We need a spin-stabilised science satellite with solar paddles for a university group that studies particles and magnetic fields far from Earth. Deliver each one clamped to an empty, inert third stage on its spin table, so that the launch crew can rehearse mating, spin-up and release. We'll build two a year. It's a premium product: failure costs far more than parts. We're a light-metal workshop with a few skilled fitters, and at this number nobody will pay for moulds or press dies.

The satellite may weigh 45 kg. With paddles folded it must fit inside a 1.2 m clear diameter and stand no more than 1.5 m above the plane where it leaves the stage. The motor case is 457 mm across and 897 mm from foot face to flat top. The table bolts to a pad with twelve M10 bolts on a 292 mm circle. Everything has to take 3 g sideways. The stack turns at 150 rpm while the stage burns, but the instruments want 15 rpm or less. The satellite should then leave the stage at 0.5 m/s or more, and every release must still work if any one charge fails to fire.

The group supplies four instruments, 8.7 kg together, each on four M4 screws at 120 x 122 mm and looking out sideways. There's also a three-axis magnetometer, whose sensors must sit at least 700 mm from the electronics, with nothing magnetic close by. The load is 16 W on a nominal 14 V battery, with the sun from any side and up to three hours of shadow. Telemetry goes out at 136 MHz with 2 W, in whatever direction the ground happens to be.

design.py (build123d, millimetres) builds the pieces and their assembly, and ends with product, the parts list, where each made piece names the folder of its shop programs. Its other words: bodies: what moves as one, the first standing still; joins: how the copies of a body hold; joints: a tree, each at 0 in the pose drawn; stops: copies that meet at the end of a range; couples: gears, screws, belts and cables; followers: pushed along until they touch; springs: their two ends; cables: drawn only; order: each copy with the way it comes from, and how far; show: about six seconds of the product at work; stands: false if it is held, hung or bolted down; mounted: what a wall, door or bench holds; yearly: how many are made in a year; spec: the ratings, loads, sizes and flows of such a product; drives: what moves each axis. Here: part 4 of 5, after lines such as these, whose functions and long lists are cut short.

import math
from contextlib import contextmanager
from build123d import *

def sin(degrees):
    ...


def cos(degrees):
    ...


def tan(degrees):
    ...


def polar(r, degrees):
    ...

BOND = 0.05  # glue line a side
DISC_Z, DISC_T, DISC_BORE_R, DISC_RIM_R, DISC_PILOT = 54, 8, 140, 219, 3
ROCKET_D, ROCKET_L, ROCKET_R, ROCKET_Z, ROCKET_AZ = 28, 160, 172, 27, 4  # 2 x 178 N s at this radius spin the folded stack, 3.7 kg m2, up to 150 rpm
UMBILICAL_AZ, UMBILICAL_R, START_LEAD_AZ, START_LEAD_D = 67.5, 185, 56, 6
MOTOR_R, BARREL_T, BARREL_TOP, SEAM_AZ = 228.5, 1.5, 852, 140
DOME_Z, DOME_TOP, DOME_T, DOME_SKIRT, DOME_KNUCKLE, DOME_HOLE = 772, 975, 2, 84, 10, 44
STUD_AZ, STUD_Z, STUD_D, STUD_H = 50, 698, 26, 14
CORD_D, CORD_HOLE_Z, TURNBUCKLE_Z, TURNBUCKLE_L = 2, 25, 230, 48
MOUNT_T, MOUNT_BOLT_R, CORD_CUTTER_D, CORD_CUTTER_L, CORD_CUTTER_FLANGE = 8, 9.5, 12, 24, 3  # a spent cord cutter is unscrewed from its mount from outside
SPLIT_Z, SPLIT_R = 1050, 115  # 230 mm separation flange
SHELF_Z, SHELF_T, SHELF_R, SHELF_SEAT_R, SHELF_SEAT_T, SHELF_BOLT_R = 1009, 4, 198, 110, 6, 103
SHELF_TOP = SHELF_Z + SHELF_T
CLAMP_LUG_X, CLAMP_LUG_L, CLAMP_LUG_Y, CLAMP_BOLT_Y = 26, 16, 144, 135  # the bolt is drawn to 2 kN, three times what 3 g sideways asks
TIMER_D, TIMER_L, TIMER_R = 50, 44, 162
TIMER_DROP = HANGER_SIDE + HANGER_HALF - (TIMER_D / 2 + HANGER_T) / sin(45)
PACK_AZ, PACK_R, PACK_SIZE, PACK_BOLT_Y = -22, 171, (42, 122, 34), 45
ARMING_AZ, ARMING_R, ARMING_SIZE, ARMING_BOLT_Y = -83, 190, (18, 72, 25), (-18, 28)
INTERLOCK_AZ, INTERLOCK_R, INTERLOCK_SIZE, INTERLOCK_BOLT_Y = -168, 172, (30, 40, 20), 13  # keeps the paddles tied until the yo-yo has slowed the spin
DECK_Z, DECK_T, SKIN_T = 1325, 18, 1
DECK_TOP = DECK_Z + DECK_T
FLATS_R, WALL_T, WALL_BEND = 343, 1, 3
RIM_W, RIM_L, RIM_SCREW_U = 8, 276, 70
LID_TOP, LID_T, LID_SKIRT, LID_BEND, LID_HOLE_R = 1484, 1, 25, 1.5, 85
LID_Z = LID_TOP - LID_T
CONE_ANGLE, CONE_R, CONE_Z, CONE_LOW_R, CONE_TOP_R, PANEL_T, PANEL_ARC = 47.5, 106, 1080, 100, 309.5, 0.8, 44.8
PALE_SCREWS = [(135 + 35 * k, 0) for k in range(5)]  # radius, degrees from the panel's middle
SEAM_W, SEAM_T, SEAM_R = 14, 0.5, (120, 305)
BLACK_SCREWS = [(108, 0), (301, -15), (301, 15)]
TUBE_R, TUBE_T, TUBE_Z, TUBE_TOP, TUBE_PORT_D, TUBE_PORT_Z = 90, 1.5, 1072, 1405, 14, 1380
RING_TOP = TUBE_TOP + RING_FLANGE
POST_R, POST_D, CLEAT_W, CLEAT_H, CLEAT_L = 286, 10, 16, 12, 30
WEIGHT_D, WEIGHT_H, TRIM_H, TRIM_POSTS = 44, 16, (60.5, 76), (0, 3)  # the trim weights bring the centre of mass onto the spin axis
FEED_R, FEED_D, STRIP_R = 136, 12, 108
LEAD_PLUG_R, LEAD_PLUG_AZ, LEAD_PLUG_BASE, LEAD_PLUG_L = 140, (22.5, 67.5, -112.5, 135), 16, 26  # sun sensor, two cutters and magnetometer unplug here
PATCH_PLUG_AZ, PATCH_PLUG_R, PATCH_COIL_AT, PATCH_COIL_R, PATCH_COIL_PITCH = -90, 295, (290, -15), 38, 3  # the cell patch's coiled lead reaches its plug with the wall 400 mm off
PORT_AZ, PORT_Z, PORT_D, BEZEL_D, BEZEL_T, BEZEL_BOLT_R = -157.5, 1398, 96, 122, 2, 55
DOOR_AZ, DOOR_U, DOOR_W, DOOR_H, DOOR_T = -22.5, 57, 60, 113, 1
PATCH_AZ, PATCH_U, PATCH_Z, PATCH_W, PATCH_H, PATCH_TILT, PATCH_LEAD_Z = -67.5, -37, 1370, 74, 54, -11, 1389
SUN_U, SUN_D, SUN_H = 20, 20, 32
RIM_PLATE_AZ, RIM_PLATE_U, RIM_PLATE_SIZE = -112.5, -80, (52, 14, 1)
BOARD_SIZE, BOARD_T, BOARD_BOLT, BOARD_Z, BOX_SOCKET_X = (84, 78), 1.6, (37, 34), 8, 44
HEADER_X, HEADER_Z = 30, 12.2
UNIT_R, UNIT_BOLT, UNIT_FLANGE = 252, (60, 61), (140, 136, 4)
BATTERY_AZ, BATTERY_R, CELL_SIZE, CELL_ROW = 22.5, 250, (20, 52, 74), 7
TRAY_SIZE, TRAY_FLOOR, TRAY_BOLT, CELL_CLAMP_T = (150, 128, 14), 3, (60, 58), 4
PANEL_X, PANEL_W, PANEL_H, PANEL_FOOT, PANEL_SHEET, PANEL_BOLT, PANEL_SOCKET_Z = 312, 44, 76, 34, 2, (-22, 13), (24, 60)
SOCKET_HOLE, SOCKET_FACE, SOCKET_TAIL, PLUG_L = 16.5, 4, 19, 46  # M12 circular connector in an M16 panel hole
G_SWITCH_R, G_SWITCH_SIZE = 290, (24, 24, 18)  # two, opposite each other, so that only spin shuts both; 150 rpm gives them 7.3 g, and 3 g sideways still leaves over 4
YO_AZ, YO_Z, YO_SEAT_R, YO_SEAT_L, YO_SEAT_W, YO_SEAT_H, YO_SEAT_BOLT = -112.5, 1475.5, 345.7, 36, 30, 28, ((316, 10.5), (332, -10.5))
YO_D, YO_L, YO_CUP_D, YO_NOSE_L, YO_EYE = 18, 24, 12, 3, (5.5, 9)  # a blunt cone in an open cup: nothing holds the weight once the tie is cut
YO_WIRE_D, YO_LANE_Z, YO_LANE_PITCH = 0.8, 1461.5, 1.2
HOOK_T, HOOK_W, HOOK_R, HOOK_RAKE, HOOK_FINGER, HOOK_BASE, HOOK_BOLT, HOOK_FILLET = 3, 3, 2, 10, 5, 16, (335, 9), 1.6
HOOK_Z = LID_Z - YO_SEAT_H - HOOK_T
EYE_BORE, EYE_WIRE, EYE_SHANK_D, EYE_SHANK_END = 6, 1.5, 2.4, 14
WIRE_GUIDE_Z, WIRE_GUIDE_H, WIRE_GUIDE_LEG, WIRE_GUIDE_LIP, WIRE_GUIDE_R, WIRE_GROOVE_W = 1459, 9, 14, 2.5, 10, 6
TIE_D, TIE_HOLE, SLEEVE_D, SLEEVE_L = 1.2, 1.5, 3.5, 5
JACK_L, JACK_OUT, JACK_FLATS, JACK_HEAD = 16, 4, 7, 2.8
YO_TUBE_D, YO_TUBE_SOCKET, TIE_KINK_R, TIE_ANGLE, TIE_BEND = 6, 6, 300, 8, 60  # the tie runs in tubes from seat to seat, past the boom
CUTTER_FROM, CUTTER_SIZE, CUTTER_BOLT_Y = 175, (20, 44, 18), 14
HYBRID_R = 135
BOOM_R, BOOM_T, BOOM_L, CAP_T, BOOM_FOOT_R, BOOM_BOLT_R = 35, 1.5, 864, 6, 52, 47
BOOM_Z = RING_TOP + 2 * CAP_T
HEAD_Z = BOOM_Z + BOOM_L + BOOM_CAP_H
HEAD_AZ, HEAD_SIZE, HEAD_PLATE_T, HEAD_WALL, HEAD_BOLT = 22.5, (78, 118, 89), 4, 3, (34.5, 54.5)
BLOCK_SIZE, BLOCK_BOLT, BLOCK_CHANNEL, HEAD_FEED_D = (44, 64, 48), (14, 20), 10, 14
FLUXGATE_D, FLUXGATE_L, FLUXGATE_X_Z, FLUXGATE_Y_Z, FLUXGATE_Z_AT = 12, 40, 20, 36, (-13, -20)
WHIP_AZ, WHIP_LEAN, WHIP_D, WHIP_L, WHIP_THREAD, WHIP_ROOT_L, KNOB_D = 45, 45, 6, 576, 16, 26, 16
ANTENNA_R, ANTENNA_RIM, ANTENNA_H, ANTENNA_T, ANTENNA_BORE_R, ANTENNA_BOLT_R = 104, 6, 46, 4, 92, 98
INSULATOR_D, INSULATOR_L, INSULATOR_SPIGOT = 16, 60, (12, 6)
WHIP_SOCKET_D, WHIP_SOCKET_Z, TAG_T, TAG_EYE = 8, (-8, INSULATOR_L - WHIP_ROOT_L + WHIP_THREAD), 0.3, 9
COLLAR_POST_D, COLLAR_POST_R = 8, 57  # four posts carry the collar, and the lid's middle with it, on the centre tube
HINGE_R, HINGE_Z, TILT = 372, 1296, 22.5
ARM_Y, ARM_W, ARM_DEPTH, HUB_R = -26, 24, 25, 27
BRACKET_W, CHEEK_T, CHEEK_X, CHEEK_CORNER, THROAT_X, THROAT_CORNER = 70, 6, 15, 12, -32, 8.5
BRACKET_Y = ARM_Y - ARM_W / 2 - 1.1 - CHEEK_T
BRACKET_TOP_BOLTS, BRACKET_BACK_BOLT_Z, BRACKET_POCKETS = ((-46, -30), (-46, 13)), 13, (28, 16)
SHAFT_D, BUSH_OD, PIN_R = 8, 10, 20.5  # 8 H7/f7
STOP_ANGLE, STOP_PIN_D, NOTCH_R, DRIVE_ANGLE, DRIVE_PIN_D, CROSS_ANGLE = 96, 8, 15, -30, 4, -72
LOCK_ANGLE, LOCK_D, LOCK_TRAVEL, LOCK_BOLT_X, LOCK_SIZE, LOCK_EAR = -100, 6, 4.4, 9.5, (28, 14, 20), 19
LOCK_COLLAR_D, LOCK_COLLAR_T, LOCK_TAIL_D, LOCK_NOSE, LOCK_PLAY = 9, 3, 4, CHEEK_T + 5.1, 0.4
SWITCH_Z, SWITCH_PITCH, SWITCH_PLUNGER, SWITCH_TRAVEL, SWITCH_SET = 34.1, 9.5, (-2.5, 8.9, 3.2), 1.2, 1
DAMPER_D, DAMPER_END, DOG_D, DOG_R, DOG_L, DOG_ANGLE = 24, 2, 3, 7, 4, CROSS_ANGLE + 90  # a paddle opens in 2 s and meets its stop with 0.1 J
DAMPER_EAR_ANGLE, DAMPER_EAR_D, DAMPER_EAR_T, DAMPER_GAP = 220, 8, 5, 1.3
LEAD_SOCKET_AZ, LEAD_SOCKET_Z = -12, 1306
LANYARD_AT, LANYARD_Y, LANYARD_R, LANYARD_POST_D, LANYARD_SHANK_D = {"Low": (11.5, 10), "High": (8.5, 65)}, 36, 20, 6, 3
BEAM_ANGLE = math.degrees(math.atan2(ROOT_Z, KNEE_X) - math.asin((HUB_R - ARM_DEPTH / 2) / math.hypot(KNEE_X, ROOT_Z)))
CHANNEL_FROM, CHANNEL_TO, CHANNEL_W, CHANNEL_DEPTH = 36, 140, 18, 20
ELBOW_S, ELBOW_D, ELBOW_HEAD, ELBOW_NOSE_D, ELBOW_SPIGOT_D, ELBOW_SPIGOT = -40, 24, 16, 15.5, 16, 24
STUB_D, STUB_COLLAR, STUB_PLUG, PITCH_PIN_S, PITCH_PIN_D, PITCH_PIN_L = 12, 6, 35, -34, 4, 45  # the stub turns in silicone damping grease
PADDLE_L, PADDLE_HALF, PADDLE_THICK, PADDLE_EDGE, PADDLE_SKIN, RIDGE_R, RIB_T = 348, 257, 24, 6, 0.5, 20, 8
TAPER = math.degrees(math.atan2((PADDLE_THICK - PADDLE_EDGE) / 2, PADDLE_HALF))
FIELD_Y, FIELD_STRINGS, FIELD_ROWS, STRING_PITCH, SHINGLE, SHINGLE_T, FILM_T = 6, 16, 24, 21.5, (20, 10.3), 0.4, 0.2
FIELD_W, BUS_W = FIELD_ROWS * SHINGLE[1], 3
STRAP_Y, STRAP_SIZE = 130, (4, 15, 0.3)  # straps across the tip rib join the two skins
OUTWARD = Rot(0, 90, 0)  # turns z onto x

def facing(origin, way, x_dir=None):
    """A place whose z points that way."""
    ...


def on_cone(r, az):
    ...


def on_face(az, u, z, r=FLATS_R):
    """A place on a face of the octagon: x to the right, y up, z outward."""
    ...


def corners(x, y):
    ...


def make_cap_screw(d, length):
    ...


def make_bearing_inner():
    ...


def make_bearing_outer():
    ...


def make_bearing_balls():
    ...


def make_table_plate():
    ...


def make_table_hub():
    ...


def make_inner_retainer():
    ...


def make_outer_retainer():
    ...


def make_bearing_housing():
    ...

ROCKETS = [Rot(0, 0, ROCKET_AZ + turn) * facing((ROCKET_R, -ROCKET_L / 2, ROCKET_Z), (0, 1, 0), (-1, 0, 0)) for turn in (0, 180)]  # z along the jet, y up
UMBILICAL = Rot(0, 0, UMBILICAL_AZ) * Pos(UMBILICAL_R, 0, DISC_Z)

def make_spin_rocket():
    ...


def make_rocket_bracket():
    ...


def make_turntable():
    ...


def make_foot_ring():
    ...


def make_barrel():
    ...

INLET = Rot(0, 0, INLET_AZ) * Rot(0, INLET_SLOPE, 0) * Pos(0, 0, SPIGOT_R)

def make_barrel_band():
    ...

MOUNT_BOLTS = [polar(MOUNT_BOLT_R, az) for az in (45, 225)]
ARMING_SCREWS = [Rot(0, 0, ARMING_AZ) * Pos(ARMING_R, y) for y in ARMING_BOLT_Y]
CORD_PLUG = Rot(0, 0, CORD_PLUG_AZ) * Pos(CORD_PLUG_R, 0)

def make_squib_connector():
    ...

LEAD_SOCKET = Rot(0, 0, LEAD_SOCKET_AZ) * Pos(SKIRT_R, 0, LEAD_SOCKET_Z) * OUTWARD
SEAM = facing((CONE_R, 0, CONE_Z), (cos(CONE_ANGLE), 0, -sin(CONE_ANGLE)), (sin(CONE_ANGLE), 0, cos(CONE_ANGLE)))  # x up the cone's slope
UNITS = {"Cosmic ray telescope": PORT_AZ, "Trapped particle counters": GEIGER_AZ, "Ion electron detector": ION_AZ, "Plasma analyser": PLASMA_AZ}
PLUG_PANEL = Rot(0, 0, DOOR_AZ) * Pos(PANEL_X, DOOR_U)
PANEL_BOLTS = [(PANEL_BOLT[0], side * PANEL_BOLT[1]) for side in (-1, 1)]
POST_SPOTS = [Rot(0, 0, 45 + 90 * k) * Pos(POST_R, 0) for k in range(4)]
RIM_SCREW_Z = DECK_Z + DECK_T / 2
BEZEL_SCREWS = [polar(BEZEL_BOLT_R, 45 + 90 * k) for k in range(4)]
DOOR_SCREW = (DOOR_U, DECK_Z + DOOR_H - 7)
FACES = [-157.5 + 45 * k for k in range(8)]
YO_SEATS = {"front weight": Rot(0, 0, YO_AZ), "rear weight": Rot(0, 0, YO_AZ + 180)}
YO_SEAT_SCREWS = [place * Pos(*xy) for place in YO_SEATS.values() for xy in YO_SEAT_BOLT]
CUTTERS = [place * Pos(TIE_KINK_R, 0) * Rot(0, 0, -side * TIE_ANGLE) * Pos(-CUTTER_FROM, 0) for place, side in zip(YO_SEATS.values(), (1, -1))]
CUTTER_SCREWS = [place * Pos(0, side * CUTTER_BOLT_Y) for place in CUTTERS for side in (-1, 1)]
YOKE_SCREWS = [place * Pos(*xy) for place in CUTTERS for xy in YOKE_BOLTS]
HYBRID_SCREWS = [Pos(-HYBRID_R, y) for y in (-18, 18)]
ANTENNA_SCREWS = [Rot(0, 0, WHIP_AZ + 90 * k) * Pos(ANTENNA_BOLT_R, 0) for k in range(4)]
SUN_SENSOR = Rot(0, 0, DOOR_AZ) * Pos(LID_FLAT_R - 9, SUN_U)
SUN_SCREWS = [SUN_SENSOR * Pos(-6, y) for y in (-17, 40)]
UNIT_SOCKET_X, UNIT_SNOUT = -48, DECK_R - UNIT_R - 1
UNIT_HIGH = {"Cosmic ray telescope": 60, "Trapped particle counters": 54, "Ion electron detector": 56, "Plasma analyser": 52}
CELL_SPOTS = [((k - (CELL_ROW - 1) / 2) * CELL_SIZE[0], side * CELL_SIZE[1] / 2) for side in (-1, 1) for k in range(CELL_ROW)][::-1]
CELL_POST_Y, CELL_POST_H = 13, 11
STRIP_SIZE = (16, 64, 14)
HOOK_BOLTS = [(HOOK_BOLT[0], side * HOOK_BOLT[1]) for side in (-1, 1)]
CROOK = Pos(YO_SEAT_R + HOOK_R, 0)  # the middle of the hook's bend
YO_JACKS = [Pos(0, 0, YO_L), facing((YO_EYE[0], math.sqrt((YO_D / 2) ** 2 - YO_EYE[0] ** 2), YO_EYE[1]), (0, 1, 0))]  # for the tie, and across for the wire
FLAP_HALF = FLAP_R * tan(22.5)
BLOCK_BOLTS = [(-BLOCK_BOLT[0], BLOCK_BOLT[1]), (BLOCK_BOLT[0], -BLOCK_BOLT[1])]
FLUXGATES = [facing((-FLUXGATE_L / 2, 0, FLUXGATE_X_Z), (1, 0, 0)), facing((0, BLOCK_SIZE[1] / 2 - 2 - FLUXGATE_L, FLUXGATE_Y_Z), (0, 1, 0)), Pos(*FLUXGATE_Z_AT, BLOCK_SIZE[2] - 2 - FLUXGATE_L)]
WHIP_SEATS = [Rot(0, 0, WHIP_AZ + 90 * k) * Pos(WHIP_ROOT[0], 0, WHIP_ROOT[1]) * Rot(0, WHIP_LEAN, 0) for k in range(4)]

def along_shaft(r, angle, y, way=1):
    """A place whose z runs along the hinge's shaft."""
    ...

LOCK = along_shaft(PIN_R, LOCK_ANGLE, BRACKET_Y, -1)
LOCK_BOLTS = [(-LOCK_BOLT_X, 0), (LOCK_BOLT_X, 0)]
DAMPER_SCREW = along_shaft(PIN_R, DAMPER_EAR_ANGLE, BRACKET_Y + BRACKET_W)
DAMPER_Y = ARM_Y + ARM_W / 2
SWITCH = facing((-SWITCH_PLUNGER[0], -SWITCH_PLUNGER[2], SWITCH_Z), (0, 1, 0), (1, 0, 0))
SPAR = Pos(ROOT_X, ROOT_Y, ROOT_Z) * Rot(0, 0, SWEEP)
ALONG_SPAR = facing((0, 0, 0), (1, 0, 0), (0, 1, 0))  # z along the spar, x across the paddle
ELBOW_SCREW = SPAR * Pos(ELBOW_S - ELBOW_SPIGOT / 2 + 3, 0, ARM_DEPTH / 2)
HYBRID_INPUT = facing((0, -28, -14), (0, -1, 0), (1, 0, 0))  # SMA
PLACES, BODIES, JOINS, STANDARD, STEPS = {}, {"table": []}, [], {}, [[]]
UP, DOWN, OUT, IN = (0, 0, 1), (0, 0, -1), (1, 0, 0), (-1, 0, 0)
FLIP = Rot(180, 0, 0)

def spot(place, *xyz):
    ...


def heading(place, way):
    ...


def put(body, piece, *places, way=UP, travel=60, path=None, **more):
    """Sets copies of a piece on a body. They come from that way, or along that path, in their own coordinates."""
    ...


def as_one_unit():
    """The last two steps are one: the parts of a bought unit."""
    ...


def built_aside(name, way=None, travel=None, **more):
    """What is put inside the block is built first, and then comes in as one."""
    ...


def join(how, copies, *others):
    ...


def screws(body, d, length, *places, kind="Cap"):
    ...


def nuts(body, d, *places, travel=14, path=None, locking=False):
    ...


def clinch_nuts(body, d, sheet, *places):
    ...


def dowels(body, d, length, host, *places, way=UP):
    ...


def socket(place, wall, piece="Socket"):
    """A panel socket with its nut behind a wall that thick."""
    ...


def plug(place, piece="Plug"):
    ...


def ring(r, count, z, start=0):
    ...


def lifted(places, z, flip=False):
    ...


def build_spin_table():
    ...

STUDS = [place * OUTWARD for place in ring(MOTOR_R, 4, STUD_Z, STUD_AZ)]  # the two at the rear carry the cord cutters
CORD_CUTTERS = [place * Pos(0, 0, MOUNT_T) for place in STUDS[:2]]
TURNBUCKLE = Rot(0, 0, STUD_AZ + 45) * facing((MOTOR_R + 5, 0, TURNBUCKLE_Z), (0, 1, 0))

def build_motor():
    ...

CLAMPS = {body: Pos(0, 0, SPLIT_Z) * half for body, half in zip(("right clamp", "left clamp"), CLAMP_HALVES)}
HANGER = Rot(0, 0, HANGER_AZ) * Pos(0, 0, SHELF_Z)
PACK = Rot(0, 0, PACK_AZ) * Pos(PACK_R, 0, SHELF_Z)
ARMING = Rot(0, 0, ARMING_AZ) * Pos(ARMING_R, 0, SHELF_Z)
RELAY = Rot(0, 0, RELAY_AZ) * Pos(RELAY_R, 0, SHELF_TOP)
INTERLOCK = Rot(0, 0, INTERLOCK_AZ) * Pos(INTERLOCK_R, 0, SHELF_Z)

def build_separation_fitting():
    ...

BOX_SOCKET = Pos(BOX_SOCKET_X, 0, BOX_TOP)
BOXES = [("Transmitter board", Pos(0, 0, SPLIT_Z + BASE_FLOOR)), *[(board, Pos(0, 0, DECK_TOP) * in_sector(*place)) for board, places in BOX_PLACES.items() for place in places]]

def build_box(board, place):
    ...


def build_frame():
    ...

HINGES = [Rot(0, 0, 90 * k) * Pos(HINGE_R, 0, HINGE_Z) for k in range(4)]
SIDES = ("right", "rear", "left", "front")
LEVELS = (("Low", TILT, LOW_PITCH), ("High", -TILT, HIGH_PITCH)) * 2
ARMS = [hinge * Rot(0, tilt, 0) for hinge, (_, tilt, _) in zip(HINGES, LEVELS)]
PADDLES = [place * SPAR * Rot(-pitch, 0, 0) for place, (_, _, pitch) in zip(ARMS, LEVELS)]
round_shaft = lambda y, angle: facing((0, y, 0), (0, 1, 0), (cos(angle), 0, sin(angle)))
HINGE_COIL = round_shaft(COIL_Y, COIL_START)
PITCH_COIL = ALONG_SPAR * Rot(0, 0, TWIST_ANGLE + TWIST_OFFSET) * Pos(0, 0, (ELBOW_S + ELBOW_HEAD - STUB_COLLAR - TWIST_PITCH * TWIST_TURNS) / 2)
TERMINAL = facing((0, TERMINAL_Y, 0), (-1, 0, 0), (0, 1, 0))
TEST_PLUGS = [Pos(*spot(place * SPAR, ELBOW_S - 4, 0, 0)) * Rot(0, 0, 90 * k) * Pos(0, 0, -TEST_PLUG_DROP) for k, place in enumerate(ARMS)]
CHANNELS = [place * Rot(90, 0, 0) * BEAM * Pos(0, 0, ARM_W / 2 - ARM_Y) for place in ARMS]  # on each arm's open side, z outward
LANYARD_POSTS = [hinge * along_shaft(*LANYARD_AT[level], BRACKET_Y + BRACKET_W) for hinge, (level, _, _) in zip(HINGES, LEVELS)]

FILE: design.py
def build_hinge(k):
    hinge, side, level = HINGES[k], SIDES[k], LEVELS[k][0]
    arm_body, inner = f"{side} arm", BRACKET_Y + CHEEK_T
    cross = (cos(CROSS_ANGLE), 0, sin(CROSS_ANGLE))
    with built_aside(f"{side} bracket", heading(hinge, OUT), 90):
        bracket, = put("satellite", "Hinge bracket", hinge)
        for y, way in ((inner, 1), (inner + BRACKET_W - 2 * CHEEK_T, -1)):
            join("press", put("satellite", "Bush", hinge * along_shaft(0, 0, y, way), path=[(0, 0, 8), (40, 0, 0)]), bracket)
        join("press", put("satellite", "Lanyard post", LANYARD_POSTS[k], travel=10), bracket)
    screws("satellite", 5, 45, *[hinge * Pos(THROAT_X, 0, z) * OUTWARD for z in (-BRACKET_BACK_BOLT_Z, BRACKET_BACK_BOLT_Z)])
    screws("satellite", 5, 30, *[hinge * Pos(x, y, DECK_TOP - HINGE_Z) for x, y in BRACKET_TOP_BOLTS])
    with built_aside(arm_body, heading(hinge, OUT), 70):
        beam, = put(arm_body, f"{level} arm", ARMS[k])
        join("glue", put(arm_body, "Lead clip", CHANNELS[k] * Pos((CHANNEL_FROM + CHANNEL_TO) / 2, 0)), beam)
        dowels(arm_body, DRIVE_PIN_D, 32, beam, hinge * along_shaft(PIN_R, DRIVE_ANGLE, ARM_Y - ARM_W / 2))
        put("satellite", "Hinge spring", hinge * HINGE_COIL)
        put(arm_body, "Damper rotor", hinge * round_shaft(DAMPER_Y, DOG_ANGLE))
        put("satellite", "Damper case", hinge * round_shaft(DAMPER_Y, DAMPER_EAR_ANGLE))
        as_one_unit()
    shaft, = put(arm_body, "Hinge shaft", hinge * round_shaft(BRACKET_Y - 1, CROSS_ANGLE), travel=BRACKET_W + 5)
    join("press", put(arm_body, "Spring pin", hinge * Pos(0, ARM_Y, 0) * facing((0, 0, 0), cross) * Pos(0, 0, 10), travel=45), beam, shaft)
    screws("satellite", 3, 10, hinge * DAMPER_SCREW, kind="Button")
    dowels("satellite", STOP_PIN_D, BRACKET_W, bracket, hinge * along_shaft(PIN_R, STOP_ANGLE, BRACKET_Y))
    lock = hinge * LOCK
    put(f"{side} lock", "Lock pin", lock, travel=20)
    put("satellite", "Lock spring", lock * Pos(0, 0, LOCK_COLLAR_T), travel=25)
    put("satellite", "Lock housing", lock, travel=30)
    screws("satellite", 3, 25, *[lock * Pos(*xy, LOCK_SIZE[2]) for xy in LOCK_BOLTS])
    put("satellite", "Switch case", lock * SWITCH, travel=15)
    put(f"{side} switch", "Switch plunger", lock * SWITCH, travel=15)
    as_one_unit()
    switch_bolts = [lock * SWITCH * Pos(x * SWITCH_PITCH / 2, 0) for x in (-1, 1)]
    screws("satellite", 2, 12, *[place * Pos(0, 0, 2 * SWITCH_PLUNGER[2]) for place in switch_bolts])
    nuts("satellite", 2, *[place * Pos(0, 0, SWITCH_PLUNGER[2] - LOCK_SIZE[1] / 2) * FLIP for place in switch_bolts], travel=5)
    plug(Rot(0, 0, 90 * k) * LEAD_SOCKET)


def build_paddle(k):
    place, side, (level, _, pitch) = PADDLES[k], SIDES[k], LEVELS[k]
    body, arm_body, turned_place = f"{side} paddle", f"{side} arm", PADDLES[k] * ALONG_SPAR
    halves = [place * Pos(PADDLE_L / 2, 0, 0) * turn for turn in (Pos(), FLIP)]
    with built_aside(body, heading(place, OUT), 45):
        spar, = put(body, "Spar", turned_place)
        ribs = put(body, "Paddle rib", turned_place, way=DOWN) + put(body, "Paddle rib", turned_place * Pos(0, 0, PADDLE_L - RIB_T))
        cores = put(body, "Paddle core", *halves, way=(0, 1, 0), travel=280)
        strips = put(body, "Edge strip", *[half * Pos(RIB_T - PADDLE_L / 2, PADDLE_HALF, 0) for half in halves], way=(0, 1, 0))
        join("glue", ribs + cores, spar)
        join("glue", strips, *ribs)
        for half in halves:
            skin, = put(body, "Paddle skin", half)
            ridge = half * Pos(0, 0, PADDLE_THICK / 2 + PADDLE_SKIN / cos(TAPER))
            fields = put(body, "Cell field", *[ridge * Rot(0, 0, turn) * Rot(-TAPER, 0, 0) * Pos(0, FIELD_Y, 0) for turn in (0, 180)])
            join("glue", ribs + cores + fields, skin)
        join("glue", put(body, "Paddle terminal", place * TERMINAL), ribs[0])
        join("glue", put(body, "Rib strap", *[turned_place * Pos(y, 0, PADDLE_L) for y in (-STRAP_Y, STRAP_Y)], travel=10), ribs[1])
        stub, = put(body, "Spar stub", turned_place, way=DOWN)
        join("glue", [stub, *put(body, "Spar tip", turned_place * Pos(0, 0, PADDLE_L))], spar)
        put(arm_body, "Pitch spring", place * PITCH_COIL, way=DOWN, travel=80)
        sleeve, = put(arm_body, f"{level} elbow", turned_place * Rot(0, 0, pitch / 2), way=DOWN, travel=70)
        join("press", put(body, "Pitch pin", turned_place * Pos(-PITCH_PIN_L / 2, 0, PITCH_PIN_S) * OUTWARD, travel=PITCH_PIN_L + 5), stub)
    join("glue", [sleeve], f"{level} arm-{k // 2 + 1}")
    screws(arm_body, 3, 4, ARMS[k] * ELBOW_SCREW * Pos(0, 0, (ELBOW_SPIGOT_D - ARM_DEPTH) / 2 - BOND + 4), kind="Set")
    put(arm_body, "Test plug", TEST_PLUGS[k], way=DOWN)  # hangs on its lead during ground tests


UNIT_PLACES = {name: Rot(0, 0, az) * Pos(UNIT_R, 0, DECK_TOP) for name, az in UNITS.items()}
BATTERY = Rot(0, 0, BATTERY_AZ) * Pos(BATTERY_R, 0, DECK_TOP)
CELLS = [BATTERY * Pos(*xy, TRAY_FLOOR) for xy in CELL_SPOTS]
PANEL_SOCKETS = [PLUG_PANEL * Pos(0, 0, DECK_TOP + z) * OUTWARD for z in PANEL_SOCKET_Z]
STRIPS = ring(STRIP_R, 4, DECK_TOP)
G_SWITCHES = ring(G_SWITCH_R, 2, DECK_TOP)
LEAD_PLUGS = [Rot(0, 0, az) * Pos(LEAD_PLUG_R, 0, DECK_TOP) for az in LEAD_PLUG_AZ]
PATCH_PLUG = Rot(0, 0, PATCH_PLUG_AZ) * Pos(PATCH_PLUG_R, 0, DECK_TOP)


def build_equipment():
    put("satellite", "Grommet", *[place * OUTWARD for place in ring(TUBE_R, 2, TUBE_PORT_Z, 90)], travel=10)
    join("glue", put("satellite", "Junction strip", *STRIPS) + put("satellite", "Acceleration switch", *G_SWITCHES) + put("satellite", "Lead socket", *LEAD_PLUGS, PATCH_PLUG), "Deck skin-2")
    for box in BOXES[1:]:
        build_box(*box)
    for name, place in UNIT_PLACES.items():
        put("satellite", name, place, travel=150)
        screws("satellite", 4, 12, *[place * Pos(*xy, UNIT_FLANGE[2]) for xy in corners(*UNIT_BOLT)])
        plug(place * Pos(UNIT_SOCKET_X, 0, UNIT_HIGH[name]))
    put("satellite", "Battery tray", BATTERY, travel=150)
    for place in CELLS:
        put("satellite", "Cell" if place != CELLS[-1] else "Fuse block", place, travel=150)
    clamp_z = TRAY_FLOOR + CELL_SIZE[2]
    put("satellite", "Cell clamp", BATTERY * Pos(0, 0, clamp_z), travel=80)
    screws("satellite", 4, 90, *[BATTERY * Pos(*xy, clamp_z + CELL_CLAMP_T) for xy in corners(*TRAY_BOLT)])
    put("satellite", "Plug panel", Pos(0, 0, DECK_TOP) * PLUG_PANEL, travel=150)
    screws("satellite", 4, 10, *[PLUG_PANEL * Pos(*xy, DECK_TOP + PANEL_SHEET) for xy in PANEL_BOLTS])
    for place in PANEL_SOCKETS:
        socket(place, PANEL_SHEET)
    weights = [("Balance weight", place, 0, WEIGHT_H) for place in POST_SPOTS]
    weights += [(piece, POST_SPOTS[k], WEIGHT_H, high) for piece, k, high in zip(("First trim weight", "Second trim weight"), TRIM_POSTS, TRIM_H)]
    for piece, place, z, high in weights:
        put("satellite", piece, place * Pos(0, 0, DECK_TOP + z), travel=150)
        screws("satellite", 5, 16, place * Pos(POST_D / 2 + 16, 0, DECK_TOP + z + high / 2) * OUTWARD, kind="Set")


HYBRID = Pos(-HYBRID_R, 0, LID_Z)
HEAD = Rot(0, 0, HEAD_AZ) * Pos(0, 0, HEAD_Z)
BLOCK = HEAD * Pos(0, 0, HEAD_PLATE_T)
PATCH = on_face(PATCH_AZ, PATCH_U, PATCH_Z) * Rot(0, 0, PATCH_TILT)
WHIP_PLACES = lifted(WHIP_SEATS, LID_TOP)
WHIP_TAGS = [seat * Pos(0, 0, WHIP_SOCKET_Z[0]) * Rot(0, 0, 90) * FLIP for seat in WHIP_PLACES]
EARTH_TAGS = [place * Rot(0, 0, -130) for place in lifted(ANTENNA_SCREWS, LID_Z, True)]
YO_WEIGHTS = {body: place * Pos(YO_SEAT_R, 0, YO_Z) * OUTWARD for body, place in YO_SEATS.items()}
TIE_KINKS = [place * Pos(TIE_KINK_R, 0, YO_Z) * turn for place, turn in zip(YO_SEATS.values(), (Pos(), FLIP))]
EYE_Y = HOOK_R + math.sqrt(EYE_BORE ** 2 - HOOK_T ** 2) / 2
CROOKS = [place * CROOK * Pos(0, 0, HOOK_Z + HOOK_T / 2) for place in YO_SEATS.values()]
WIRE_EYES = [place * facing((0, EYE_Y, 0), OUT, (0, 1, 0)) for place in CROOKS]  # x along the wire
BRIDGE = TIE_KINKS[0] * Rot(0, 0, -TIE_ANGLE) * Pos(-TIE_KINK_R / cos(TIE_ANGLE), 0) * FLIP


def build_lid():
    lid, = put("satellite", "Lid", Pos(0, 0, LID_Z))
    join("glue", put("satellite", "Wire guide", *ring(0, 8, WIRE_GUIDE_Z + WIRE_GUIDE_H / 2), way=OUT), lid)
    collar, = put("satellite", "Antenna collar", Pos(0, 0, LID_TOP))
    put("satellite", "Solder tag", *EARTH_TAGS, travel=10)
    screws("satellite", 3, 6, *[place * Pos(0, 0, TAG_T) for place in EARTH_TAGS], kind="Button")
    put("satellite", "Antenna hybrid", HYBRID, way=DOWN)
    put("satellite", "Sun sensor", Pos(0, 0, LID_TOP) * SUN_SENSOR)
    screws("satellite", 3, 5, *lifted(SUN_SCREWS, LID_Z, True), kind="Button")
    with built_aside("yo-yo release", DOWN, 40):
        bridge = put("satellite", "Bridge tube", BRIDGE)
        for place, cutter, kink in zip(YO_SEATS.values(), lifted(CUTTERS, LID_Z), TIE_KINKS):
            yoke, = put("satellite", "Cutter yoke", cutter, way=OUT, travel=15)
            guide = put("satellite", "Guide tube", kink, way=polar(1, -TIE_ANGLE), travel=15)
            seat, = put("satellite", "Yo seat", place * Pos(0, 0, LID_Z), way=OUT, travel=15)
            put("satellite", "Yo hook", place * Pos(0, 0, HOOK_Z), way=DOWN, travel=10)
            screws("satellite", 3, 8, *[place * Pos(*xy, HOOK_Z) * FLIP for xy in HOOK_BOLTS], kind="Button")
            join("glue", guide + bridge, yoke)
            join("glue", guide, seat)
    screws("satellite", 4, 8, *lifted(YO_SEAT_SCREWS, LID_TOP), kind="Button")
    screws("satellite", 3, 6, *lifted(YOKE_SCREWS + HYBRID_SCREWS, LID_TOP), kind="Button")
    put("satellite", "Tie cutter", *lifted(CUTTERS, LID_Z), way=DOWN, travel=25)
    screws("satellite", 3, 6, *lifted(CUTTER_SCREWS, LID_TOP), kind="Button")
    for n, (seat, tag) in enumerate(zip(WHIP_PLACES, WHIP_TAGS), 1):
        with built_aside(f"whip foot {n}", heading(seat, UP), 30):
            insulator, = put("satellite", "Whip insulator", seat)
            join("glue", [collar, *put("satellite", "Whip socket", seat, way=DOWN, travel=70)], insulator)
        put("satellite", "Solder tag", tag, travel=10)
        screws("satellite", 3, 6, tag * Pos(0, 0, TAG_T), kind="Button")


def build_cover():
    """The lid and the front wall are plugged in while the sides are open; raised a little, the lid then lets the walls in behind its skirt."""
    foot = put("satellite", "Boom foot", Pos(0, 0, RING_TOP + CAP_T), travel=140)
    screws("satellite", 4, 12, *ring(BOOM_BOLT_R, 6, BOOM_Z))
    join("glue", foot, *put("satellite", "Boom", Pos(0, 0, BOOM_Z), travel=140))
    before = len(BODIES["satellite"])
    with built_aside("lid", UP, 880):
        build_lid()
    put("satellite", "Coax plug", HYBRID * HYBRID_INPUT * Pos(0, 0, 2), path=[(0, 0, 10), (0, -28, 0), (0, 0, 340)])
    raised = dict.fromkeys(BODIES["satellite"][before:], [0, 0, LID_SKIRT + 10])
    for place, way in zip(lifted([*LEAD_PLUGS, PATCH_PLUG], LEAD_PLUG_BASE), (105, 45, 45, 15, 0)):
        put("satellite", "Lead plug", place, path=[(0, 0, 60), (*polar(450, way), 0)])
    with built_aside("front wall", (0, -1, 0), 400, aside=raised):
        wall, = put("satellite", "Front wall", Pos())
        bolts = [on_face(PORT_AZ, u, PORT_Z + z) for u, z in BEZEL_SCREWS]
        clinch_nuts("satellite", 3, wall, *[place * Pos(0, 0, -WALL_T) * FLIP for place in (*bolts, on_face(DOOR_AZ, *DOOR_SCREW))])
        put("satellite", "Bezel", on_face(PORT_AZ, 0, PORT_Z))
        screws("satellite", 3, 6, *[place * Pos(0, 0, BEZEL_T) for place in bolts], kind="Button")
        join("glue", put("satellite", "Cell patch", PATCH) + put("satellite", "Rim plate", on_face(RIM_PLATE_AZ, RIM_PLATE_U, DECK_Z)), wall)
    put("satellite", "Rear wall", Pos(), way=(0, 1, 0), travel=400, aside=raised)
    # Lifting eyes take the place of the four outer screws while the satellite is hoisted
    screws("satellite", 4, 8, *lifted(POST_SPOTS, LID_TOP), kind="Button")
    screws("satellite", 4, 10, *ring(COLLAR_POST_R, 4, LID_TOP + ANTENNA_H), kind="Button")
    rim = [(az, u) for az in FACES for u in (-RIM_SCREW_U, RIM_SCREW_U) if (az, u) != (DOOR_AZ, RIM_SCREW_U)]  # one waits for the door
    screws("satellite", 3, 8, *[on_face(az, u, RIM_SCREW_Z, FLATS_R + RIM_PLATE_SIZE[2] * (az == RIM_PLATE_AZ and u < 0)) for az, u in rim], kind="Button")
    for piece, start, pattern, seam in (("Strut panel", 0, PALE_SCREWS, SEAM_T), ("Access panel", 45, BLACK_SCREWS, 0)):
        for place in ring(0, 4, 0, start):
            put("satellite", piece, place, way=(cos(CONE_ANGLE), 0, -sin(CONE_ANGLE)), travel=200)
            if seam:
                put("satellite", "Seam strip", place * SEAM, travel=20)
            screws("satellite", 3, 6, *[place * on_cone(r, az) * Pos(0, 0, seam) for r, az in pattern], kind="Button")


def build_yo_yo():
    for n, ((body, place), crook, eye) in enumerate(zip(YO_WEIGHTS.items(), CROOKS, WIRE_EYES), 1):
        round_bend = {"at": spot(crook), "axis": UP, "angle": HOOK_RAKE - 90}
        join("linked", put("satellite", "Wire eye", eye, way=(-cos(HOOK_RAKE), 0, sin(HOOK_RAKE)), travel=12, turn=round_bend), f"Yo hook-{n}")
        put(body, "Yo weight", place, travel=20)
        for jack in YO_JACKS:
            put(body, "Jack screw", place * jack * Pos(0, 0, JACK_OUT), travel=JACK_L)
            put(body, "Stop sleeve", place * jack * Pos(0, 0, JACK_OUT + JACK_HEAD), travel=10)


def build_head():
    with built_aside("head", UP, 40):
        cap, = put("satellite", "Boom cap", HEAD)
        dowels("satellite", 3, 16, cap, HEAD * Pos(*BLOCK_BOLT, -7))
        put("satellite", "Head plate", HEAD)
        block, = put("satellite", "Fluxgate block", BLOCK)
        join("glue", put("satellite", "Fluxgate", *[BLOCK * place for place in FLUXGATES], travel=70), block)
        screws("satellite", 4, 60, *[BLOCK * Pos(*xy, BLOCK_SIZE[2]) for xy in BLOCK_BOLTS], kind="Brass")
        put("satellite", "Head cover", BLOCK, travel=90)
        screws("satellite", 3, 12, *[HEAD * Pos(*xy) * FLIP for xy in corners(*HEAD_BOLT)], kind="Brass")
    join("glue", [cap], "Boom-1")
    for seat in WHIP_PLACES:
        root = seat * Pos(0, 0, INSULATOR_L - WHIP_ROOT_L)
        join("glue", put("satellite", "Whip", root), *put("satellite", "Whip knob", root * Pos(0, 0, WHIP_L - 2)))


def clamp_opened(by):
    return {copy: heading(half, (by, 0, 0)) for body, half in CLAMPS.items() for copy in BODIES[body]}


def build_clamp_bolt():
    ends = [(body, piece, facing((0, CLAMP_BOLT_Y, SPLIT_Z), heading(half, OUT), (0, 1, 0))) for (body, half), piece in zip(CLAMPS.items(), ("Bolt charge end", "Bolt plain end"))]
    with built_aside("explosive bolt", path=[[0, 0, 22], [0, 120, 0]], aside=clamp_opened(CLAMP_LUG_X)):
        for body, piece, end in ends:
            put(body, piece, end)
        as_one_unit()
    for (body, _, end), side in zip(ends, (1, -1)):
        nuts(body, 6, end * Pos(0, 0, CLAMP_LUG_X + CLAMP_LUG_L), locking=True, path=[(0, 0, 9), (0, 22 * side, 0), (120, 0, 0)])


def build_arming():
    """Last of all, with every glue cured and the stage's arming block still on safe: cord cutters and rockets, then power, then the arming plug."""
    put("stage", "Cord cutter", *CORD_CUTTERS, travel=20)
    screws("stage", 3, 8, *[place * Pos(*xy, CORD_CUTTER_FLANGE) for place in CORD_CUTTERS for xy in MOUNT_BOLTS])
    put("stage", "Turnbuckle", TURNBUCKLE)
    put("stage", "Spin rocket", *ROCKETS, travel=280)
    for place, piece in zip(PANEL_SOCKETS, ("Turn-on plug", "Arming plug")):
        put("satellite", piece, place * Pos(0, 0, SOCKET_FACE), travel=45)
    put("satellite", "Door", on_face(DOOR_AZ, DOOR_U, DECK_Z))
    screws("satellite", 3, 5, on_face(DOOR_AZ, *DOOR_SCREW, FLATS_R + DOOR_T), kind="Button")
    screws("satellite", 3, 8, on_face(DOOR_AZ, RIM_SCREW_U, RIM_SCREW_Z, FLATS_R + DOOR_T), kind="Button")


build_spin_table()
build_motor()
build_separation_fitting()
with built_aside("satellite", UP, 120, aside=clamp_opened(20)):
    build_frame()
    for k in range(4):
        build_hinge(k)
    build_equipment()
    build_cover()
    build_head()
    build_yo_yo()
    for k in range(4):
        build_paddle(k)
build_clamp_bolt()
build_arming()

# Wiring. Rails, and what reaches each load:
#   Array, 20.5 V 1.3 A: the two 10.3 V fields of each face, in series > the paddle's terminal, with its blocking diodes > lead along the arm > socket in the skirt > terminal strip > turn-on plug > regulator.
#   Battery, 14 V 2 A, charged to 19.5 V: thirteen cells > fuse block > turn-on plug, which breaks both supplies and so stops everything > ring harness > regulator.
#   Bus, 12 V 0.9 A: regulator, behind its undervoltage cut-out > ring harness > encoder, two amplifiers, transmitter, four instruments and sun sensor.
#   Cutters, 14 V 1.2 A each for 0.1 s: turn-on plug > arming plug > timer's high-side switch > a fuse and a relay contact each > the yo-yo's two tie cutters > a low-side driver each. At rest the relay shorts both squibs.
#   Spin-up: each acceleration switch, shut for 0.5 s, sets a latch in the timer; one starts the count of 100 s, the other turns the high-side switch on. Drawing the arming plug clears both.
#   Signals: lock switches, sun sensor, cell patch and instruments > encoder > transmitter > coax > hybrid > a tag on each whip's socket, the screen on a tag of the collar; fluxgates > boom cable > amplifiers.
#   Stage, 12 V 10 A: squib battery > arming block > clockwork timer > despin interlock, open above 40 rpm > squib connector > two cord cutters; timer > relay > the explosive bolt's two squibs, either of which parts it.
#   Spin rockets and the stage timer's starter, two 5 A squibs each, either of which is enough: the launcher's pull-away lead > umbilical connector under the turntable > rockets, and up the case > feed-through > arming block > timer.
#   Each of these squibs has its own pair of cores; a 2 mm lead holds two pairs of 0.13 mm2.
# Each cable carries its own return, which meets the structure once, at the transmitter's screws. Leads are laced, and staked with silicone to the platform, the shelf and the arms' channels.

CABLES = []
HARNESS, LEAD, SQUIB, COAX = "#e6e1d6 plastic", "#d98f86 plastic", "#b5382b plastic", "#8a5a3c plastic"


def via(place, point, way, body="satellite"):
    return [body, spot(place, *point), heading(place, Vector(way).normalized())]


def cable(d, finish, *points):
    CABLES.append({"d": d, "finish": finish, "through": list(points)})


def to_strip(d, finish, points, strip, y, high):
    """Leads on from those points at that height, and down onto one way of a terminal strip."""
    start, end = Vector(points[-1][1]), Vector(spot(STRIPS[strip], 0, y, STRIP_SIZE[2]))
    along = Vector(end.X - start.X, end.Y - start.Y).normalized()
    first, last = start + along * 16, end - along * 45
    cable(d, finish, *points, via(Pos(), (first.X, first.Y, high), along), via(Pos(), (last.X, last.Y, min(high - 14, 1425)), along - Vector(0, 0, 1.3)), via(Pos(), end, DOWN))


def wire_platform():
    plugs = [place * BOX_SOCKET for _, place in BOXES[1:]] + [place * Pos(UNIT_SOCKET_X, 0, UNIT_HIGH[name]) for name, place in UNIT_PLACES.items()]
    for place, (strip, y) in zip(plugs, ((0, -20), (3, 28), (3, 20), (1, 28), (1, 20), (2, 28), (3, -28), (1, -28), (2, -28))):
        top = via(place, (0, 0, SOCKET_FACE + PLUG_L), UP)
        to_strip(5, HARNESS, [top], strip, y, top[1][2] + 16)
    for _, place in BOXES:
        cable(1.5, HARNESS, via(place * BOX_SOCKET, (0, 0, -SOCKET_TAIL), DOWN), via(place, (BOX_SOCKET_X - 6, 0, HEADER_Z), IN), via(place, (HEADER_X, 0, HEADER_Z), IN))
    for k, place in enumerate(STRIPS):
        cable(7, HARNESS, via(place, (0, STRIP_SIZE[1] / 2, 7), (0, 1, 0)), via(Rot(0, 0, 45) * place, (10, 0, 7), (0, 1, 0)), via(STRIPS[(k + 1) % 4], (0, -STRIP_SIZE[1] / 2, 7), (0, 1, 0)))
        feed = Rot(0, 0, 90 * k) * Pos(FEED_R, 0, 0)
        cable(4, LEAD, via(Rot(0, 0, 90 * k) * LEAD_SOCKET, (0, 0, -SOCKET_TAIL), DOWN), via(feed, (18, -3, LEAD_SOCKET_Z), IN), via(feed, (0, 0, DECK_Z), UP),
              via(feed, (0, 0, DECK_TOP + STRIP_SIZE[2]), UP), via(place, (14, -2, STRIP_SIZE[2] + 14), IN), via(place, (0, -4, STRIP_SIZE[2]), DOWN))
    chain, top = CELLS[CELL_ROW - 1::-1] + CELLS[CELL_ROW:], CELL_SIZE[2] + CELL_POST_H
    pole = lambda k, inner: chain[k] * Pos(0, CELL_POST_Y * (-1 if inner == (k < CELL_ROW) else 1), top)
    for k in range(len(chain) - 1):
        first, second = pole(k, k % 2 == 0).position, pole(k + 1, k % 2 == 0).position
        cable(2, SQUIB, via(Pos(), first, UP), via(Pos(), (first + second) / 2 + Vector(0, 0, 9), second - first), via(Pos(), second, DOWN))
    to_strip(2, "black rubber", [via(pole(0, False), (0, 0, 0), UP)], 0, 28, DECK_TOP + top + 16)
    cable(2, SQUIB, via(pole(len(chain) - 1, False), (0, 0, 0), UP), via(BATTERY, (-52, -58, top + 16), (0.3, -1, 0)), via(PANEL_SOCKETS[0], (-16, 14, -42), (1, -0.6, 0.3)), via(PANEL_SOCKETS[0], (0, 1, -SOCKET_TAIL), UP))
    for place, y, high in zip(PANEL_SOCKETS, (4, 12), (1396, 1412)):
        to_strip(4, SQUIB, [via(place, (0, 0, -SOCKET_TAIL), DOWN), via(Pos(), (250, -12, high), (-1, 0.8, 0))], 0, y, high)
    for place, strip, side in ((G_SWITCHES[0], 0, G_SWITCH_SIZE[0]), (G_SWITCHES[1], 2, G_SWITCH_SIZE[0]), (PATCH_PLUG, 3, 12)):
        cable(2, HARNESS, via(place, (-side / 2, 0, 6), IN), via(place, (-60, -4, 20), (-1, 0, 0.4)), via(STRIPS[strip], (50, -12, 44), IN), via(STRIPS[strip], (0, -12, STRIP_SIZE[2]), DOWN))
    coil = Rot(0, 0, PATCH_AZ) * Pos(*PATCH_COIL_AT, PATCH_LEAD_Z)
    turns = [via(coil * Rot(0, 0, -az), (PATCH_COIL_R, 0, PATCH_COIL_PITCH * az / 360), (0, -1, 0)) for az in range(90, 900, 90)]
    cable(2, HARNESS, via(on_face(PATCH_AZ, PATCH_U, PATCH_LEAD_Z), (0, 0, 0), DOWN), *turns[:-1], via(PATCH_PLUG, (22, 28, 60), (-0.6, -1, 0)), via(PATCH_PLUG, (0, 0, LEAD_PLUG_BASE + LEAD_PLUG_L), DOWN))
    for place, (strip, y), side in zip(LEAD_PLUGS, ((0, -28), (1, 12), (3, 12), (1, 4)), (-1, 1, 1, -1)):
        cable(2, HARNESS, via(place, (0, 6 * side, 6), (0, side, 0)), via(place, (-14, 24 * side, 28), (-1, side, 0.4)), via(STRIPS[strip], (0, y, STRIP_SIZE[2]), DOWN))


LEAD_PLUG_TOPS = [via(place, (0, 0, LEAD_PLUG_BASE + LEAD_PLUG_L), DOWN) for place in LEAD_PLUGS]


def wire_lid():
    """Each lead has a loop, so that the lid can be raised."""
    cable(2, HARNESS, via(SUN_SENSOR, (0, 0, LID_TOP), DOWN), via(SUN_SENSOR, (-30, 0, 1440), IN), via(Pos(), (215, -60, 1462), (-1, 0.3, 0)), via(Pos(), (160, 0, 1462), (-0.4, 1, 0)), LEAD_PLUG_TOPS[0])
    for place, top in zip(lifted(CUTTERS, YO_Z), (LEAD_PLUG_TOPS[2], LEAD_PLUG_TOPS[1])):
        cable(2, SQUIB, via(place, (0, -CUTTER_SIZE[1] / 2 - 18, 0), (0, -1, 0)), via(place, (12, -62, -18), (0.6, 0, -1)), via(place, (24, -34, -48), (0, 1, -0.2)), top)
    for whip, earth, az, y in zip(WHIP_TAGS, EARTH_TAGS, (45, 135, -135, -45), (6, 18, -18, -6)):
        side, end = math.copysign(1, y), Rot(0, 0, az) * Pos(76, 14, LID_Z - 6)
        round_boom = [via(Rot(0, 0, side * at), (72, 0, 1458), (0, -side, 0)) for at in (150, 110, 75)] if abs(y) < 10 else []
        cable(2.5, COAX, via(HYBRID, (22, y, -16), OUT), *round_boom, via(end, (0, 0, 0), UP))
        cable(1, "copper", via(end, (0, 0, 0), UP), via(whip, (TAG_EYE, 0, TAG_T), DOWN))
        cable(1, "tin", via(end, (0, 0, -2), OUT), via(earth, (TAG_EYE, 0, TAG_T), DOWN))


def wire_column():
    front, rear = Rot(0, 0, -90), Rot(0, 0, 90)
    transmitter, port = BOXES[0][1] * BOX_SOCKET, lambda place, y, way: via(place, (TUBE_R, y, TUBE_PORT_Z), way)
    rising = lambda y: [via(transmitter, (y / 2, 0, SOCKET_FACE + PLUG_L), UP), via(front, (50, y, TUBE_PORT_Z - 45), UP), via(front, (TUBE_R - 12, y, TUBE_PORT_Z), OUT), port(front, y, OUT)]
    cable(4, HARNESS, *rising(3), via(STRIPS[3], (0, 4, STRIP_SIZE[2]), DOWN))
    cable(3, COAX, *rising(-3), via(front, (TUBE_R + 18, -22, TUBE_PORT_Z + 25), (0, -1, 1)), via(HYBRID, (34, -76, -50), (-1, 0.1, 0.6)), via(HYBRID * HYBRID_INPUT, (0, 0, 20), DOWN))
    cable(4, HARNESS, via(LEAD_PLUGS[3], (0, 0, LEAD_PLUG_BASE + LEAD_PLUG_L), UP), via(rear, (112, 48, 1415), (0.3, -1, 0)), via(rear, (TUBE_R + 16, 4, TUBE_PORT_Z + 4), (-1, -0.6, -0.6)),
          port(rear, 0, IN), via(rear, (40, 8, TUBE_PORT_Z), IN), via(rear, (10, 14, RING_TOP + 5), UP),
          via(rear, (10, 14, YO_Z + 40), UP), via(HEAD, (0, 0, -40), UP), via(BLOCK, (0, 0, 2), UP))
    way_out = lambda side, x: [via(BLOCK, (0, 0, 2), (0, side, 0.4)), via(BLOCK, (x, side * 32, 5), (0, side, 0))]
    cable(1.5, HARNESS, *way_out(1, 2), via(BLOCK, (20, 41, 10), OUT), via(BLOCK, (31, 14, FLUXGATE_X_Z), (0, -1, 0)), via(BLOCK * FLUXGATES[0], (0, 0, FLUXGATE_L), DOWN))
    cable(1.5, HARNESS, *way_out(1, -2), via(BLOCK, (0, 46, 20), UP), via(BLOCK * FLUXGATES[1], (0, 0, FLUXGATE_L), DOWN))
    cable(1.5, HARNESS, *way_out(-1, 0), via(BLOCK, (-6, -44, 30), UP), via(BLOCK, (-12, -30, BLOCK_SIZE[2] + 10), (0, 1, 0)), via(BLOCK * FLUXGATES[2], (0, 0, FLUXGATE_L), DOWN))

def wire_paddle(k):
    hinge, place, arm_body, body = HINGES[k], ARMS[k], f"{SIDES[k]} arm", f"{SIDES[k]} paddle"
    outlet = Rot(0, 0, 90 * k) * LEAD_SOCKET * Pos(0, 0, SOCKET_FACE + PLUG_L)
    beam, middle = CHANNELS[k], BEAM_ANGLE + 12 - (LEVELS[k][1] + 90) / 2
    laced = lambda r, y: via(hinge, (r * cos(middle), y, r * sin(middle)), (cos(middle), 0.1, sin(middle)))  # half way through the swing, so that the loop is as long folded as open
    cable(4, LEAD, via(outlet, (0, 0, 0), UP), via(hinge, (10, -70, 6), (1, 0.3, -0.6)), via(hinge, (19, -58, -18), (0, 0.3, -1)), laced(44, -50), via(beam, (66, 0, -5), (0.6, 0, -0.5), arm_body),
          via(beam, (CHANNEL_TO - 30, 0, -5), OUT, arm_body), via(beam, (CHANNEL_TO + 6, 0, 4), OUT, arm_body), via(place * SPAR, (ELBOW_S - 12, -24, 4), (1, -0.1, 0.3), arm_body),
          via(PADDLES[k] * TERMINAL, (0, 0, 10), DOWN, body))
    for top, side in corners(1, 1):
        at = lambda x, y, lift, way: via(PADDLES[k], (x, side * y, top * (PADDLE_THICK / 2 - y * tan(TAPER) + lift)), (way[0], side * way[1], top * way[2]), body)
        plus, minus = (via(PADDLES[k] * TERMINAL, (x * side, 7 * top, z), (0, -top, 0), body) for x, z in ((-3, 7), (-9, 2)))
        near, far = FIELD_Y + 14, FIELD_Y + FIELD_W - 4
        over_spar = lambda x: [at(x, y, 2.5, (0, -1, 0)) for y in (10, -10)] if side > 0 else []
        cable(1, LEAD, at(3, near, 1.4, IN), *(over_spar(-3) or [at(-3, near + 4, 1.4, (0, 1, 0))]), plus)
        cable(1, LEAD, at(3, far, 1.4, IN), at(-1.2, far - 8, -1, (0, -1, 0)), at(-1.2, 56, 0, (0, -1, 0)), *over_spar(-1.2), minus)
    cable(1.5, HARNESS, via(hinge * LOCK * SWITCH, (0.8, -9.3, 3.2), (0, -1, 0)), via(hinge, (6, -98, -6), UP), via(outlet, (2.5, -2, 14), (0, 0.3, -1)), via(outlet, (2.5, -1, 0), DOWN))
    cable(3, LEAD, via(PADDLES[k] * TERMINAL, (-7, 0, 10), UP, body), via(place * SPAR, (ELBOW_S + 2, -30, -10), (-0.4, 0.2, -1), arm_body), via(TEST_PLUGS[k], (0, 0, 0), DOWN, arm_body))
    post, eye = Vector(spot(LANYARD_POSTS[k], 0, 0, LANYARD_Y - BRACKET_Y - BRACKET_W)), Vector(spot(PADDLES[k], PITCH_PIN_S - PITCH_PIN_D / 2 - 0.5, LANYARD_R, 0))
    # The lanyard is cut to length with the paddle folded, and ends in a swaged ball behind the pin
    cable(1, "stainless steel", via(Pos(), post, eye - post), via(Pos(), eye, eye - post, body), *[via(PADDLES[k], (PITCH_PIN_S + s, LANYARD_R, 0), OUT, body) for s in (-1.5, PITCH_PIN_D / 2)])


def wire_yo_yo():
    """The two wires lie like a two-start thread, four lanes to a guide."""
    lane_r, sleeve_end = YO_SEAT_R + YO_WIRE_D / 2, (0, 0, JACK_OUT + JACK_HEAD + SLEEVE_L)
    turn, apex = TIE_BEND * tan(TIE_ANGLE / 2), TIE_BEND * tan(TIE_ANGLE)
    for (body, weight), place, eye, kink, side in zip(YO_WEIGHTS.items(), YO_SEATS.values(), WIRE_EYES, TIE_KINKS, (Pos(), Rot(0, 0, -2 * TIE_ANGLE) * Rot(0, 180, 0))):
        cable(TIE_D, "stainless steel", via(weight * YO_JACKS[0], sleeve_end, DOWN, body), via(kink, (turn, 0, 0), IN), via(kink * Rot(0, 0, -TIE_ANGLE), (-turn, 0, 0), IN),
              via(BRIDGE * side, (apex, 0, 0), IN), via(BRIDGE * side * Rot(0, 0, -TIE_ANGLE), (0, apex * tan(TIE_ANGLE / 2), 0), IN))  # half of the tie cable
        points = [via(eye, (EYE_SHANK_END, 0, 0), OUT)]
        for n in range(16):
            corner, z = place * Rot(0, 0, 22.5 + 45 * n), YO_LANE_Z + YO_LANE_PITCH * (n // 4)
            for way in (-1, 1):
                face = corner * Rot(0, 0, 22.5 * way)
                points.append(via(face, (lane_r, way * (5 - FLAP_HALF), z), (0, 1, 0)))
                if way > 0 and n < 15 and (Vector(heading(face, OUT)) - Vector(*polar(1, DOOR_AZ))).length < 0.01:
                    points += [via(face, (lane_r + 0.7, u, z), (0, 1, 0)) for u in (SUN_U - 22, SUN_U + 46)]  # over the sun sensor's apron
        cable(YO_WIRE_D, "blackened steel", *points, via(weight * YO_JACKS[1], (0, 0, -YO_D), UP, body), via(weight * YO_JACKS[1], sleeve_end, UP, body))


def wire_stage():
    on = lambda place, point, way: via(place, point, way, "stage")
    arc = lambda r, z, turn, *angles: [on(Rot(0, 0, az), (r, 0, z), (0, turn, 0)) for az in angles]
    connector, post = (Pos(0, 0, SHELF_TOP + 22) * place for place in ARMING_SCREWS)
    under, over = SHELF_Z - 12, SHELF_TOP + 7
    cable(3, SQUIB, on(PACK, (6, PACK_SIZE[1] / 2 + 14, -17), (0, 1, 0)), on(PACK, (-24, 96, -14), IN), *arc(128, under, -1, -8, -40, -62), on(ARMING, (-9, 20, -12), OUT))
    cable(3, "black rubber", on(PACK, (1, PACK_SIZE[1] / 2 + 14, -21), (0, 1, 0)), on(PACK, (-26, 92, -19), IN), *arc(122, under - 5, -1, -8, -50, -95), on(HANGER, (TIMER_R, 12, 6 - TIMER_DROP), OUT))
    cable(3, SQUIB, on(ARMING, (-9, -20, -12), IN), *arc(136, under - 6, -1, -108), on(HANGER, (TIMER_R - 22, 4, 8 - TIMER_DROP), (0.3, -0.6, -0.7)), on(HANGER, (TIMER_R, -4, -TIMER_DROP), OUT))
    cable(2, HARNESS, on(HANGER, (TIMER_R + TIMER_L + 8, 0, -TIMER_DROP), OUT), on(HANGER, (228, -6, -24), UP), on(HANGER, (208, -8, 18), (-0.7, 0.2, 0.6)), on(RELAY, (7, -38, 24), (0, 1, 0)))
    cable(2, SQUIB, on(RELAY, (7, 38, 24), (0, 1, 0)), on(connector, (0, -24, 0), (0, 1, 0)))
    cable(2, SQUIB, on(connector, (0, 15, 0), (0, 1, 0)), on(post, (0, -8.5, 0), (0, 1, 0)))
    squib = lambda x: via(Pos(), (x, CLAMP_BOLT_Y, SPLIT_Z - 9), UP, "right clamp")
    cable(2, SQUIB, on(post, (0, 8.5, 0), (0, 1, 0)), *arc(190, over, 1, -56, -34, -12, 15, 40), on(Pos(), (62, 142, over), IN), squib(13))
    cable(2, SQUIB, on(RELAY, (10, -38, 19), (0, -1, 0)), *arc(190, over, -1, -145, -170, 165, 140), on(Pos(), (-44, 142, over), OUT), on(Pos(), (28, 146, over), (1, -0.6, 0)), squib(6))
    umbilical, inlet = UMBILICAL * FLIP, Pos(0, 0, DOME_Z) * INLET
    for rocket, end, way in zip(ROCKETS, (15, -24), (arc(168, DISC_Z - 6, -1, 45, 15, -10), arc(161, ROCKET_Z, 1, 95, 125, 150))):
        cable(2, SQUIB, on(umbilical, (0, end, 22), (0, math.copysign(1, end), 0)), *way, on(rocket, (ROCKET_D / 2 + 7, 0, 14), (-0.3, -0.4, -0.4 if end > 0 else 1)), on(rocket, (ROCKET_D / 2, 0, 12), IN))
    hole = Rot(0, 0, START_LEAD_AZ) * Pos(UMBILICAL_R, 0, DISC_Z)
    cable(2, SQUIB, on(umbilical, (-3, 15, 20), (0, 1, 0)), on(hole, (0, 0, 0), UP), on(hole, (0, 0, 16), UP),
          *[on(Rot(0, 0, az), (218, 0, z), (0, -0.6, 1)) for az, z in ((35, 200), (0, 370), (-35, 540), (-68, 700))], on(inlet, (40, 0, -22), IN), on(inlet, (0, 0, -8), UP))
    for y, finish in ((-1.2, HARNESS), (1.2, SQUIB)):
        cable(2, finish, on(inlet, (0, y, 14), UP), on(ARMING, (-3, 10 + 2 * y, -ARMING_SIZE[2]), UP))
    plug = Pos(0, 0, SHELF_Z) * CORD_PLUG * FLIP
    lug = lambda y, way: on(INTERLOCK, (-INTERLOCK_SIZE[0] / 2, y, -INTERLOCK_SIZE[2] / 2), way)
    cable(2, HARNESS, on(HANGER, (TIMER_R, -12, 14 - TIMER_DROP), IN), *arc(146, under - 8, -1, -147), lug(10, OUT))
    cable(2, HARNESS, lug(-6, IN), *arc(130, under + 4, 1, -155, -135), on(HANGER, (146, 30, -24), (0.6, 1, -0.3)), on(plug, (0, 15, 22), (0, -1, 0)))
    for cutter, az, r, way in zip(CORD_CUTTERS, (STUD_AZ, STUD_AZ + 90), (108, 113), ((-120, -160, 160, 120, 80), (-120, -160, 170))):
        down = [on(Rot(0, 0, az), (x, 0, z), (out, 0, -1)) for x, z, out in ((150, 958, 1.1), (204, 885, 0.6), (232, 850, 0), (232, 760, 0))]
        cable(2, HARNESS, on(plug, (r / 2 - 55, -24, 22), (0, -1, 0)), on(plug, (-30, -34, 22), IN), *arc(r, under - 10, -1, *way), *down, on(cutter, (-CORD_CUTTER_D / 2, 0, 9), OUT))
    through_cutters = [on(stud, (0, y, CORD_HOLE_Z), (0, 1, 0)) for stud in STUDS[:2] for y in (-7, 7)]
    hanging = lambda az, z, way: on(Rot(0, 0, az), (MOTOR_R + 8, 0, z), way)
    cable(CORD_D, "#d8d2bd plastic", on(TURNBUCKLE, (0, 0, -TURNBUCKLE_L / 2), DOWN), hanging(STUD_AZ + 12, 380, (0, -0.5, 1)), hanging(STUD_AZ - 8, 640, UP), *through_cutters[:2],
          hanging(STUD_AZ + 20, 630, (0, 1, -1)), hanging(STUD_AZ + 45, 580, (0, 1, 0)), hanging(STUD_AZ + 70, 630, (0, 1, 1)), *through_cutters[2:],
          hanging(STUD_AZ + 98, 640, DOWN), hanging(STUD_AZ + 78, 380, (0, -0.5, -1)), on(TURNBUCKLE, (0, 0, TURNBUCKLE_L / 2), DOWN))


wire_platform()
wire_lid()
wire_column()
for k in range(4):
    wire_paddle(k)
wire_yo_yo()
wire_stage()

if __name__ == "__main__":
    assembly = Compound(children=[
        *[place * piece for piece in [make_table_plate()] for place in PLACES["Table plate"]],  # Table plate
        *[place * piece for piece in [make_table_hub()] for place in PLACES["Table hub"]],  # Table hub
        *[place * piece for piece in [make_turntable()] for place in PLACES["Turntable"]],  # Turntable
        *[place * piece for piece in [make_rocket_bracket()] for place in PLACES["Rocket bracket"]],  # Rocket bracket
        *[place * piece for piece in [make_cap_screw(4, 16)] for place in PLACES["Cap screw M4x16"]],  # Cap screw M4x16
        *[place * piece for piece in [make_squib_connector()] for place in PLACES["Umbilical connector"]],  # Umbilical connector
        *[place * piece for piece in [make_squib_connector()] for place in PLACES["Squib connector"]],  # Squib connector
        *[place * piece for piece in [make_bearing_housing()] for place in PLACES["Bearing housing"]],  # Bearing housing
        *[place * piece for piece in [make_bearing_outer()] for place in PLACES["Bearing outer"]],  # Bearing outer
        *[place * piece for piece in [make_bearing_balls()] for place in PLACES["Bearing balls"]],  # Bearing balls
        *[place * piece for piece in [make_bearing_inner()] for place in PLACES["Bearing inner"]],  # Bearing inner
        *[place * piece for piece in [make_outer_retainer()] for place in PLACES["Outer retainer"]],  # Outer retainer
        *[place * piece for piece in [make_cap_screw(5, 35)] for place in PLACES["Cap screw M5x35"]],  # Cap screw M5x35
        *[place * piece for piece in [make_inner_retainer()] for place in PLACES["Inner retainer"]],  # Inner retainer
        *[place * piece for piece in [make_cap_screw(6, 50)] for place in PLACES["Cap screw M6x50"]],  # Cap screw M6x50
        *[place * piece for piece in [make_spin_rocket()] for place in PLACES["Spin rocket"]],  # Spin rocket
        *[place * piece for piece in [make_foot_ring()] for place in PLACES["Foot ring"]],  # Foot ring
        *[place * piece for piece in [make_barrel()] for place in PLACES["Barrel"]],  # Barrel
        *[place * piece for piece in [make_barrel_band()] for place in PLACES["Barrel band"]],  # Barrel band
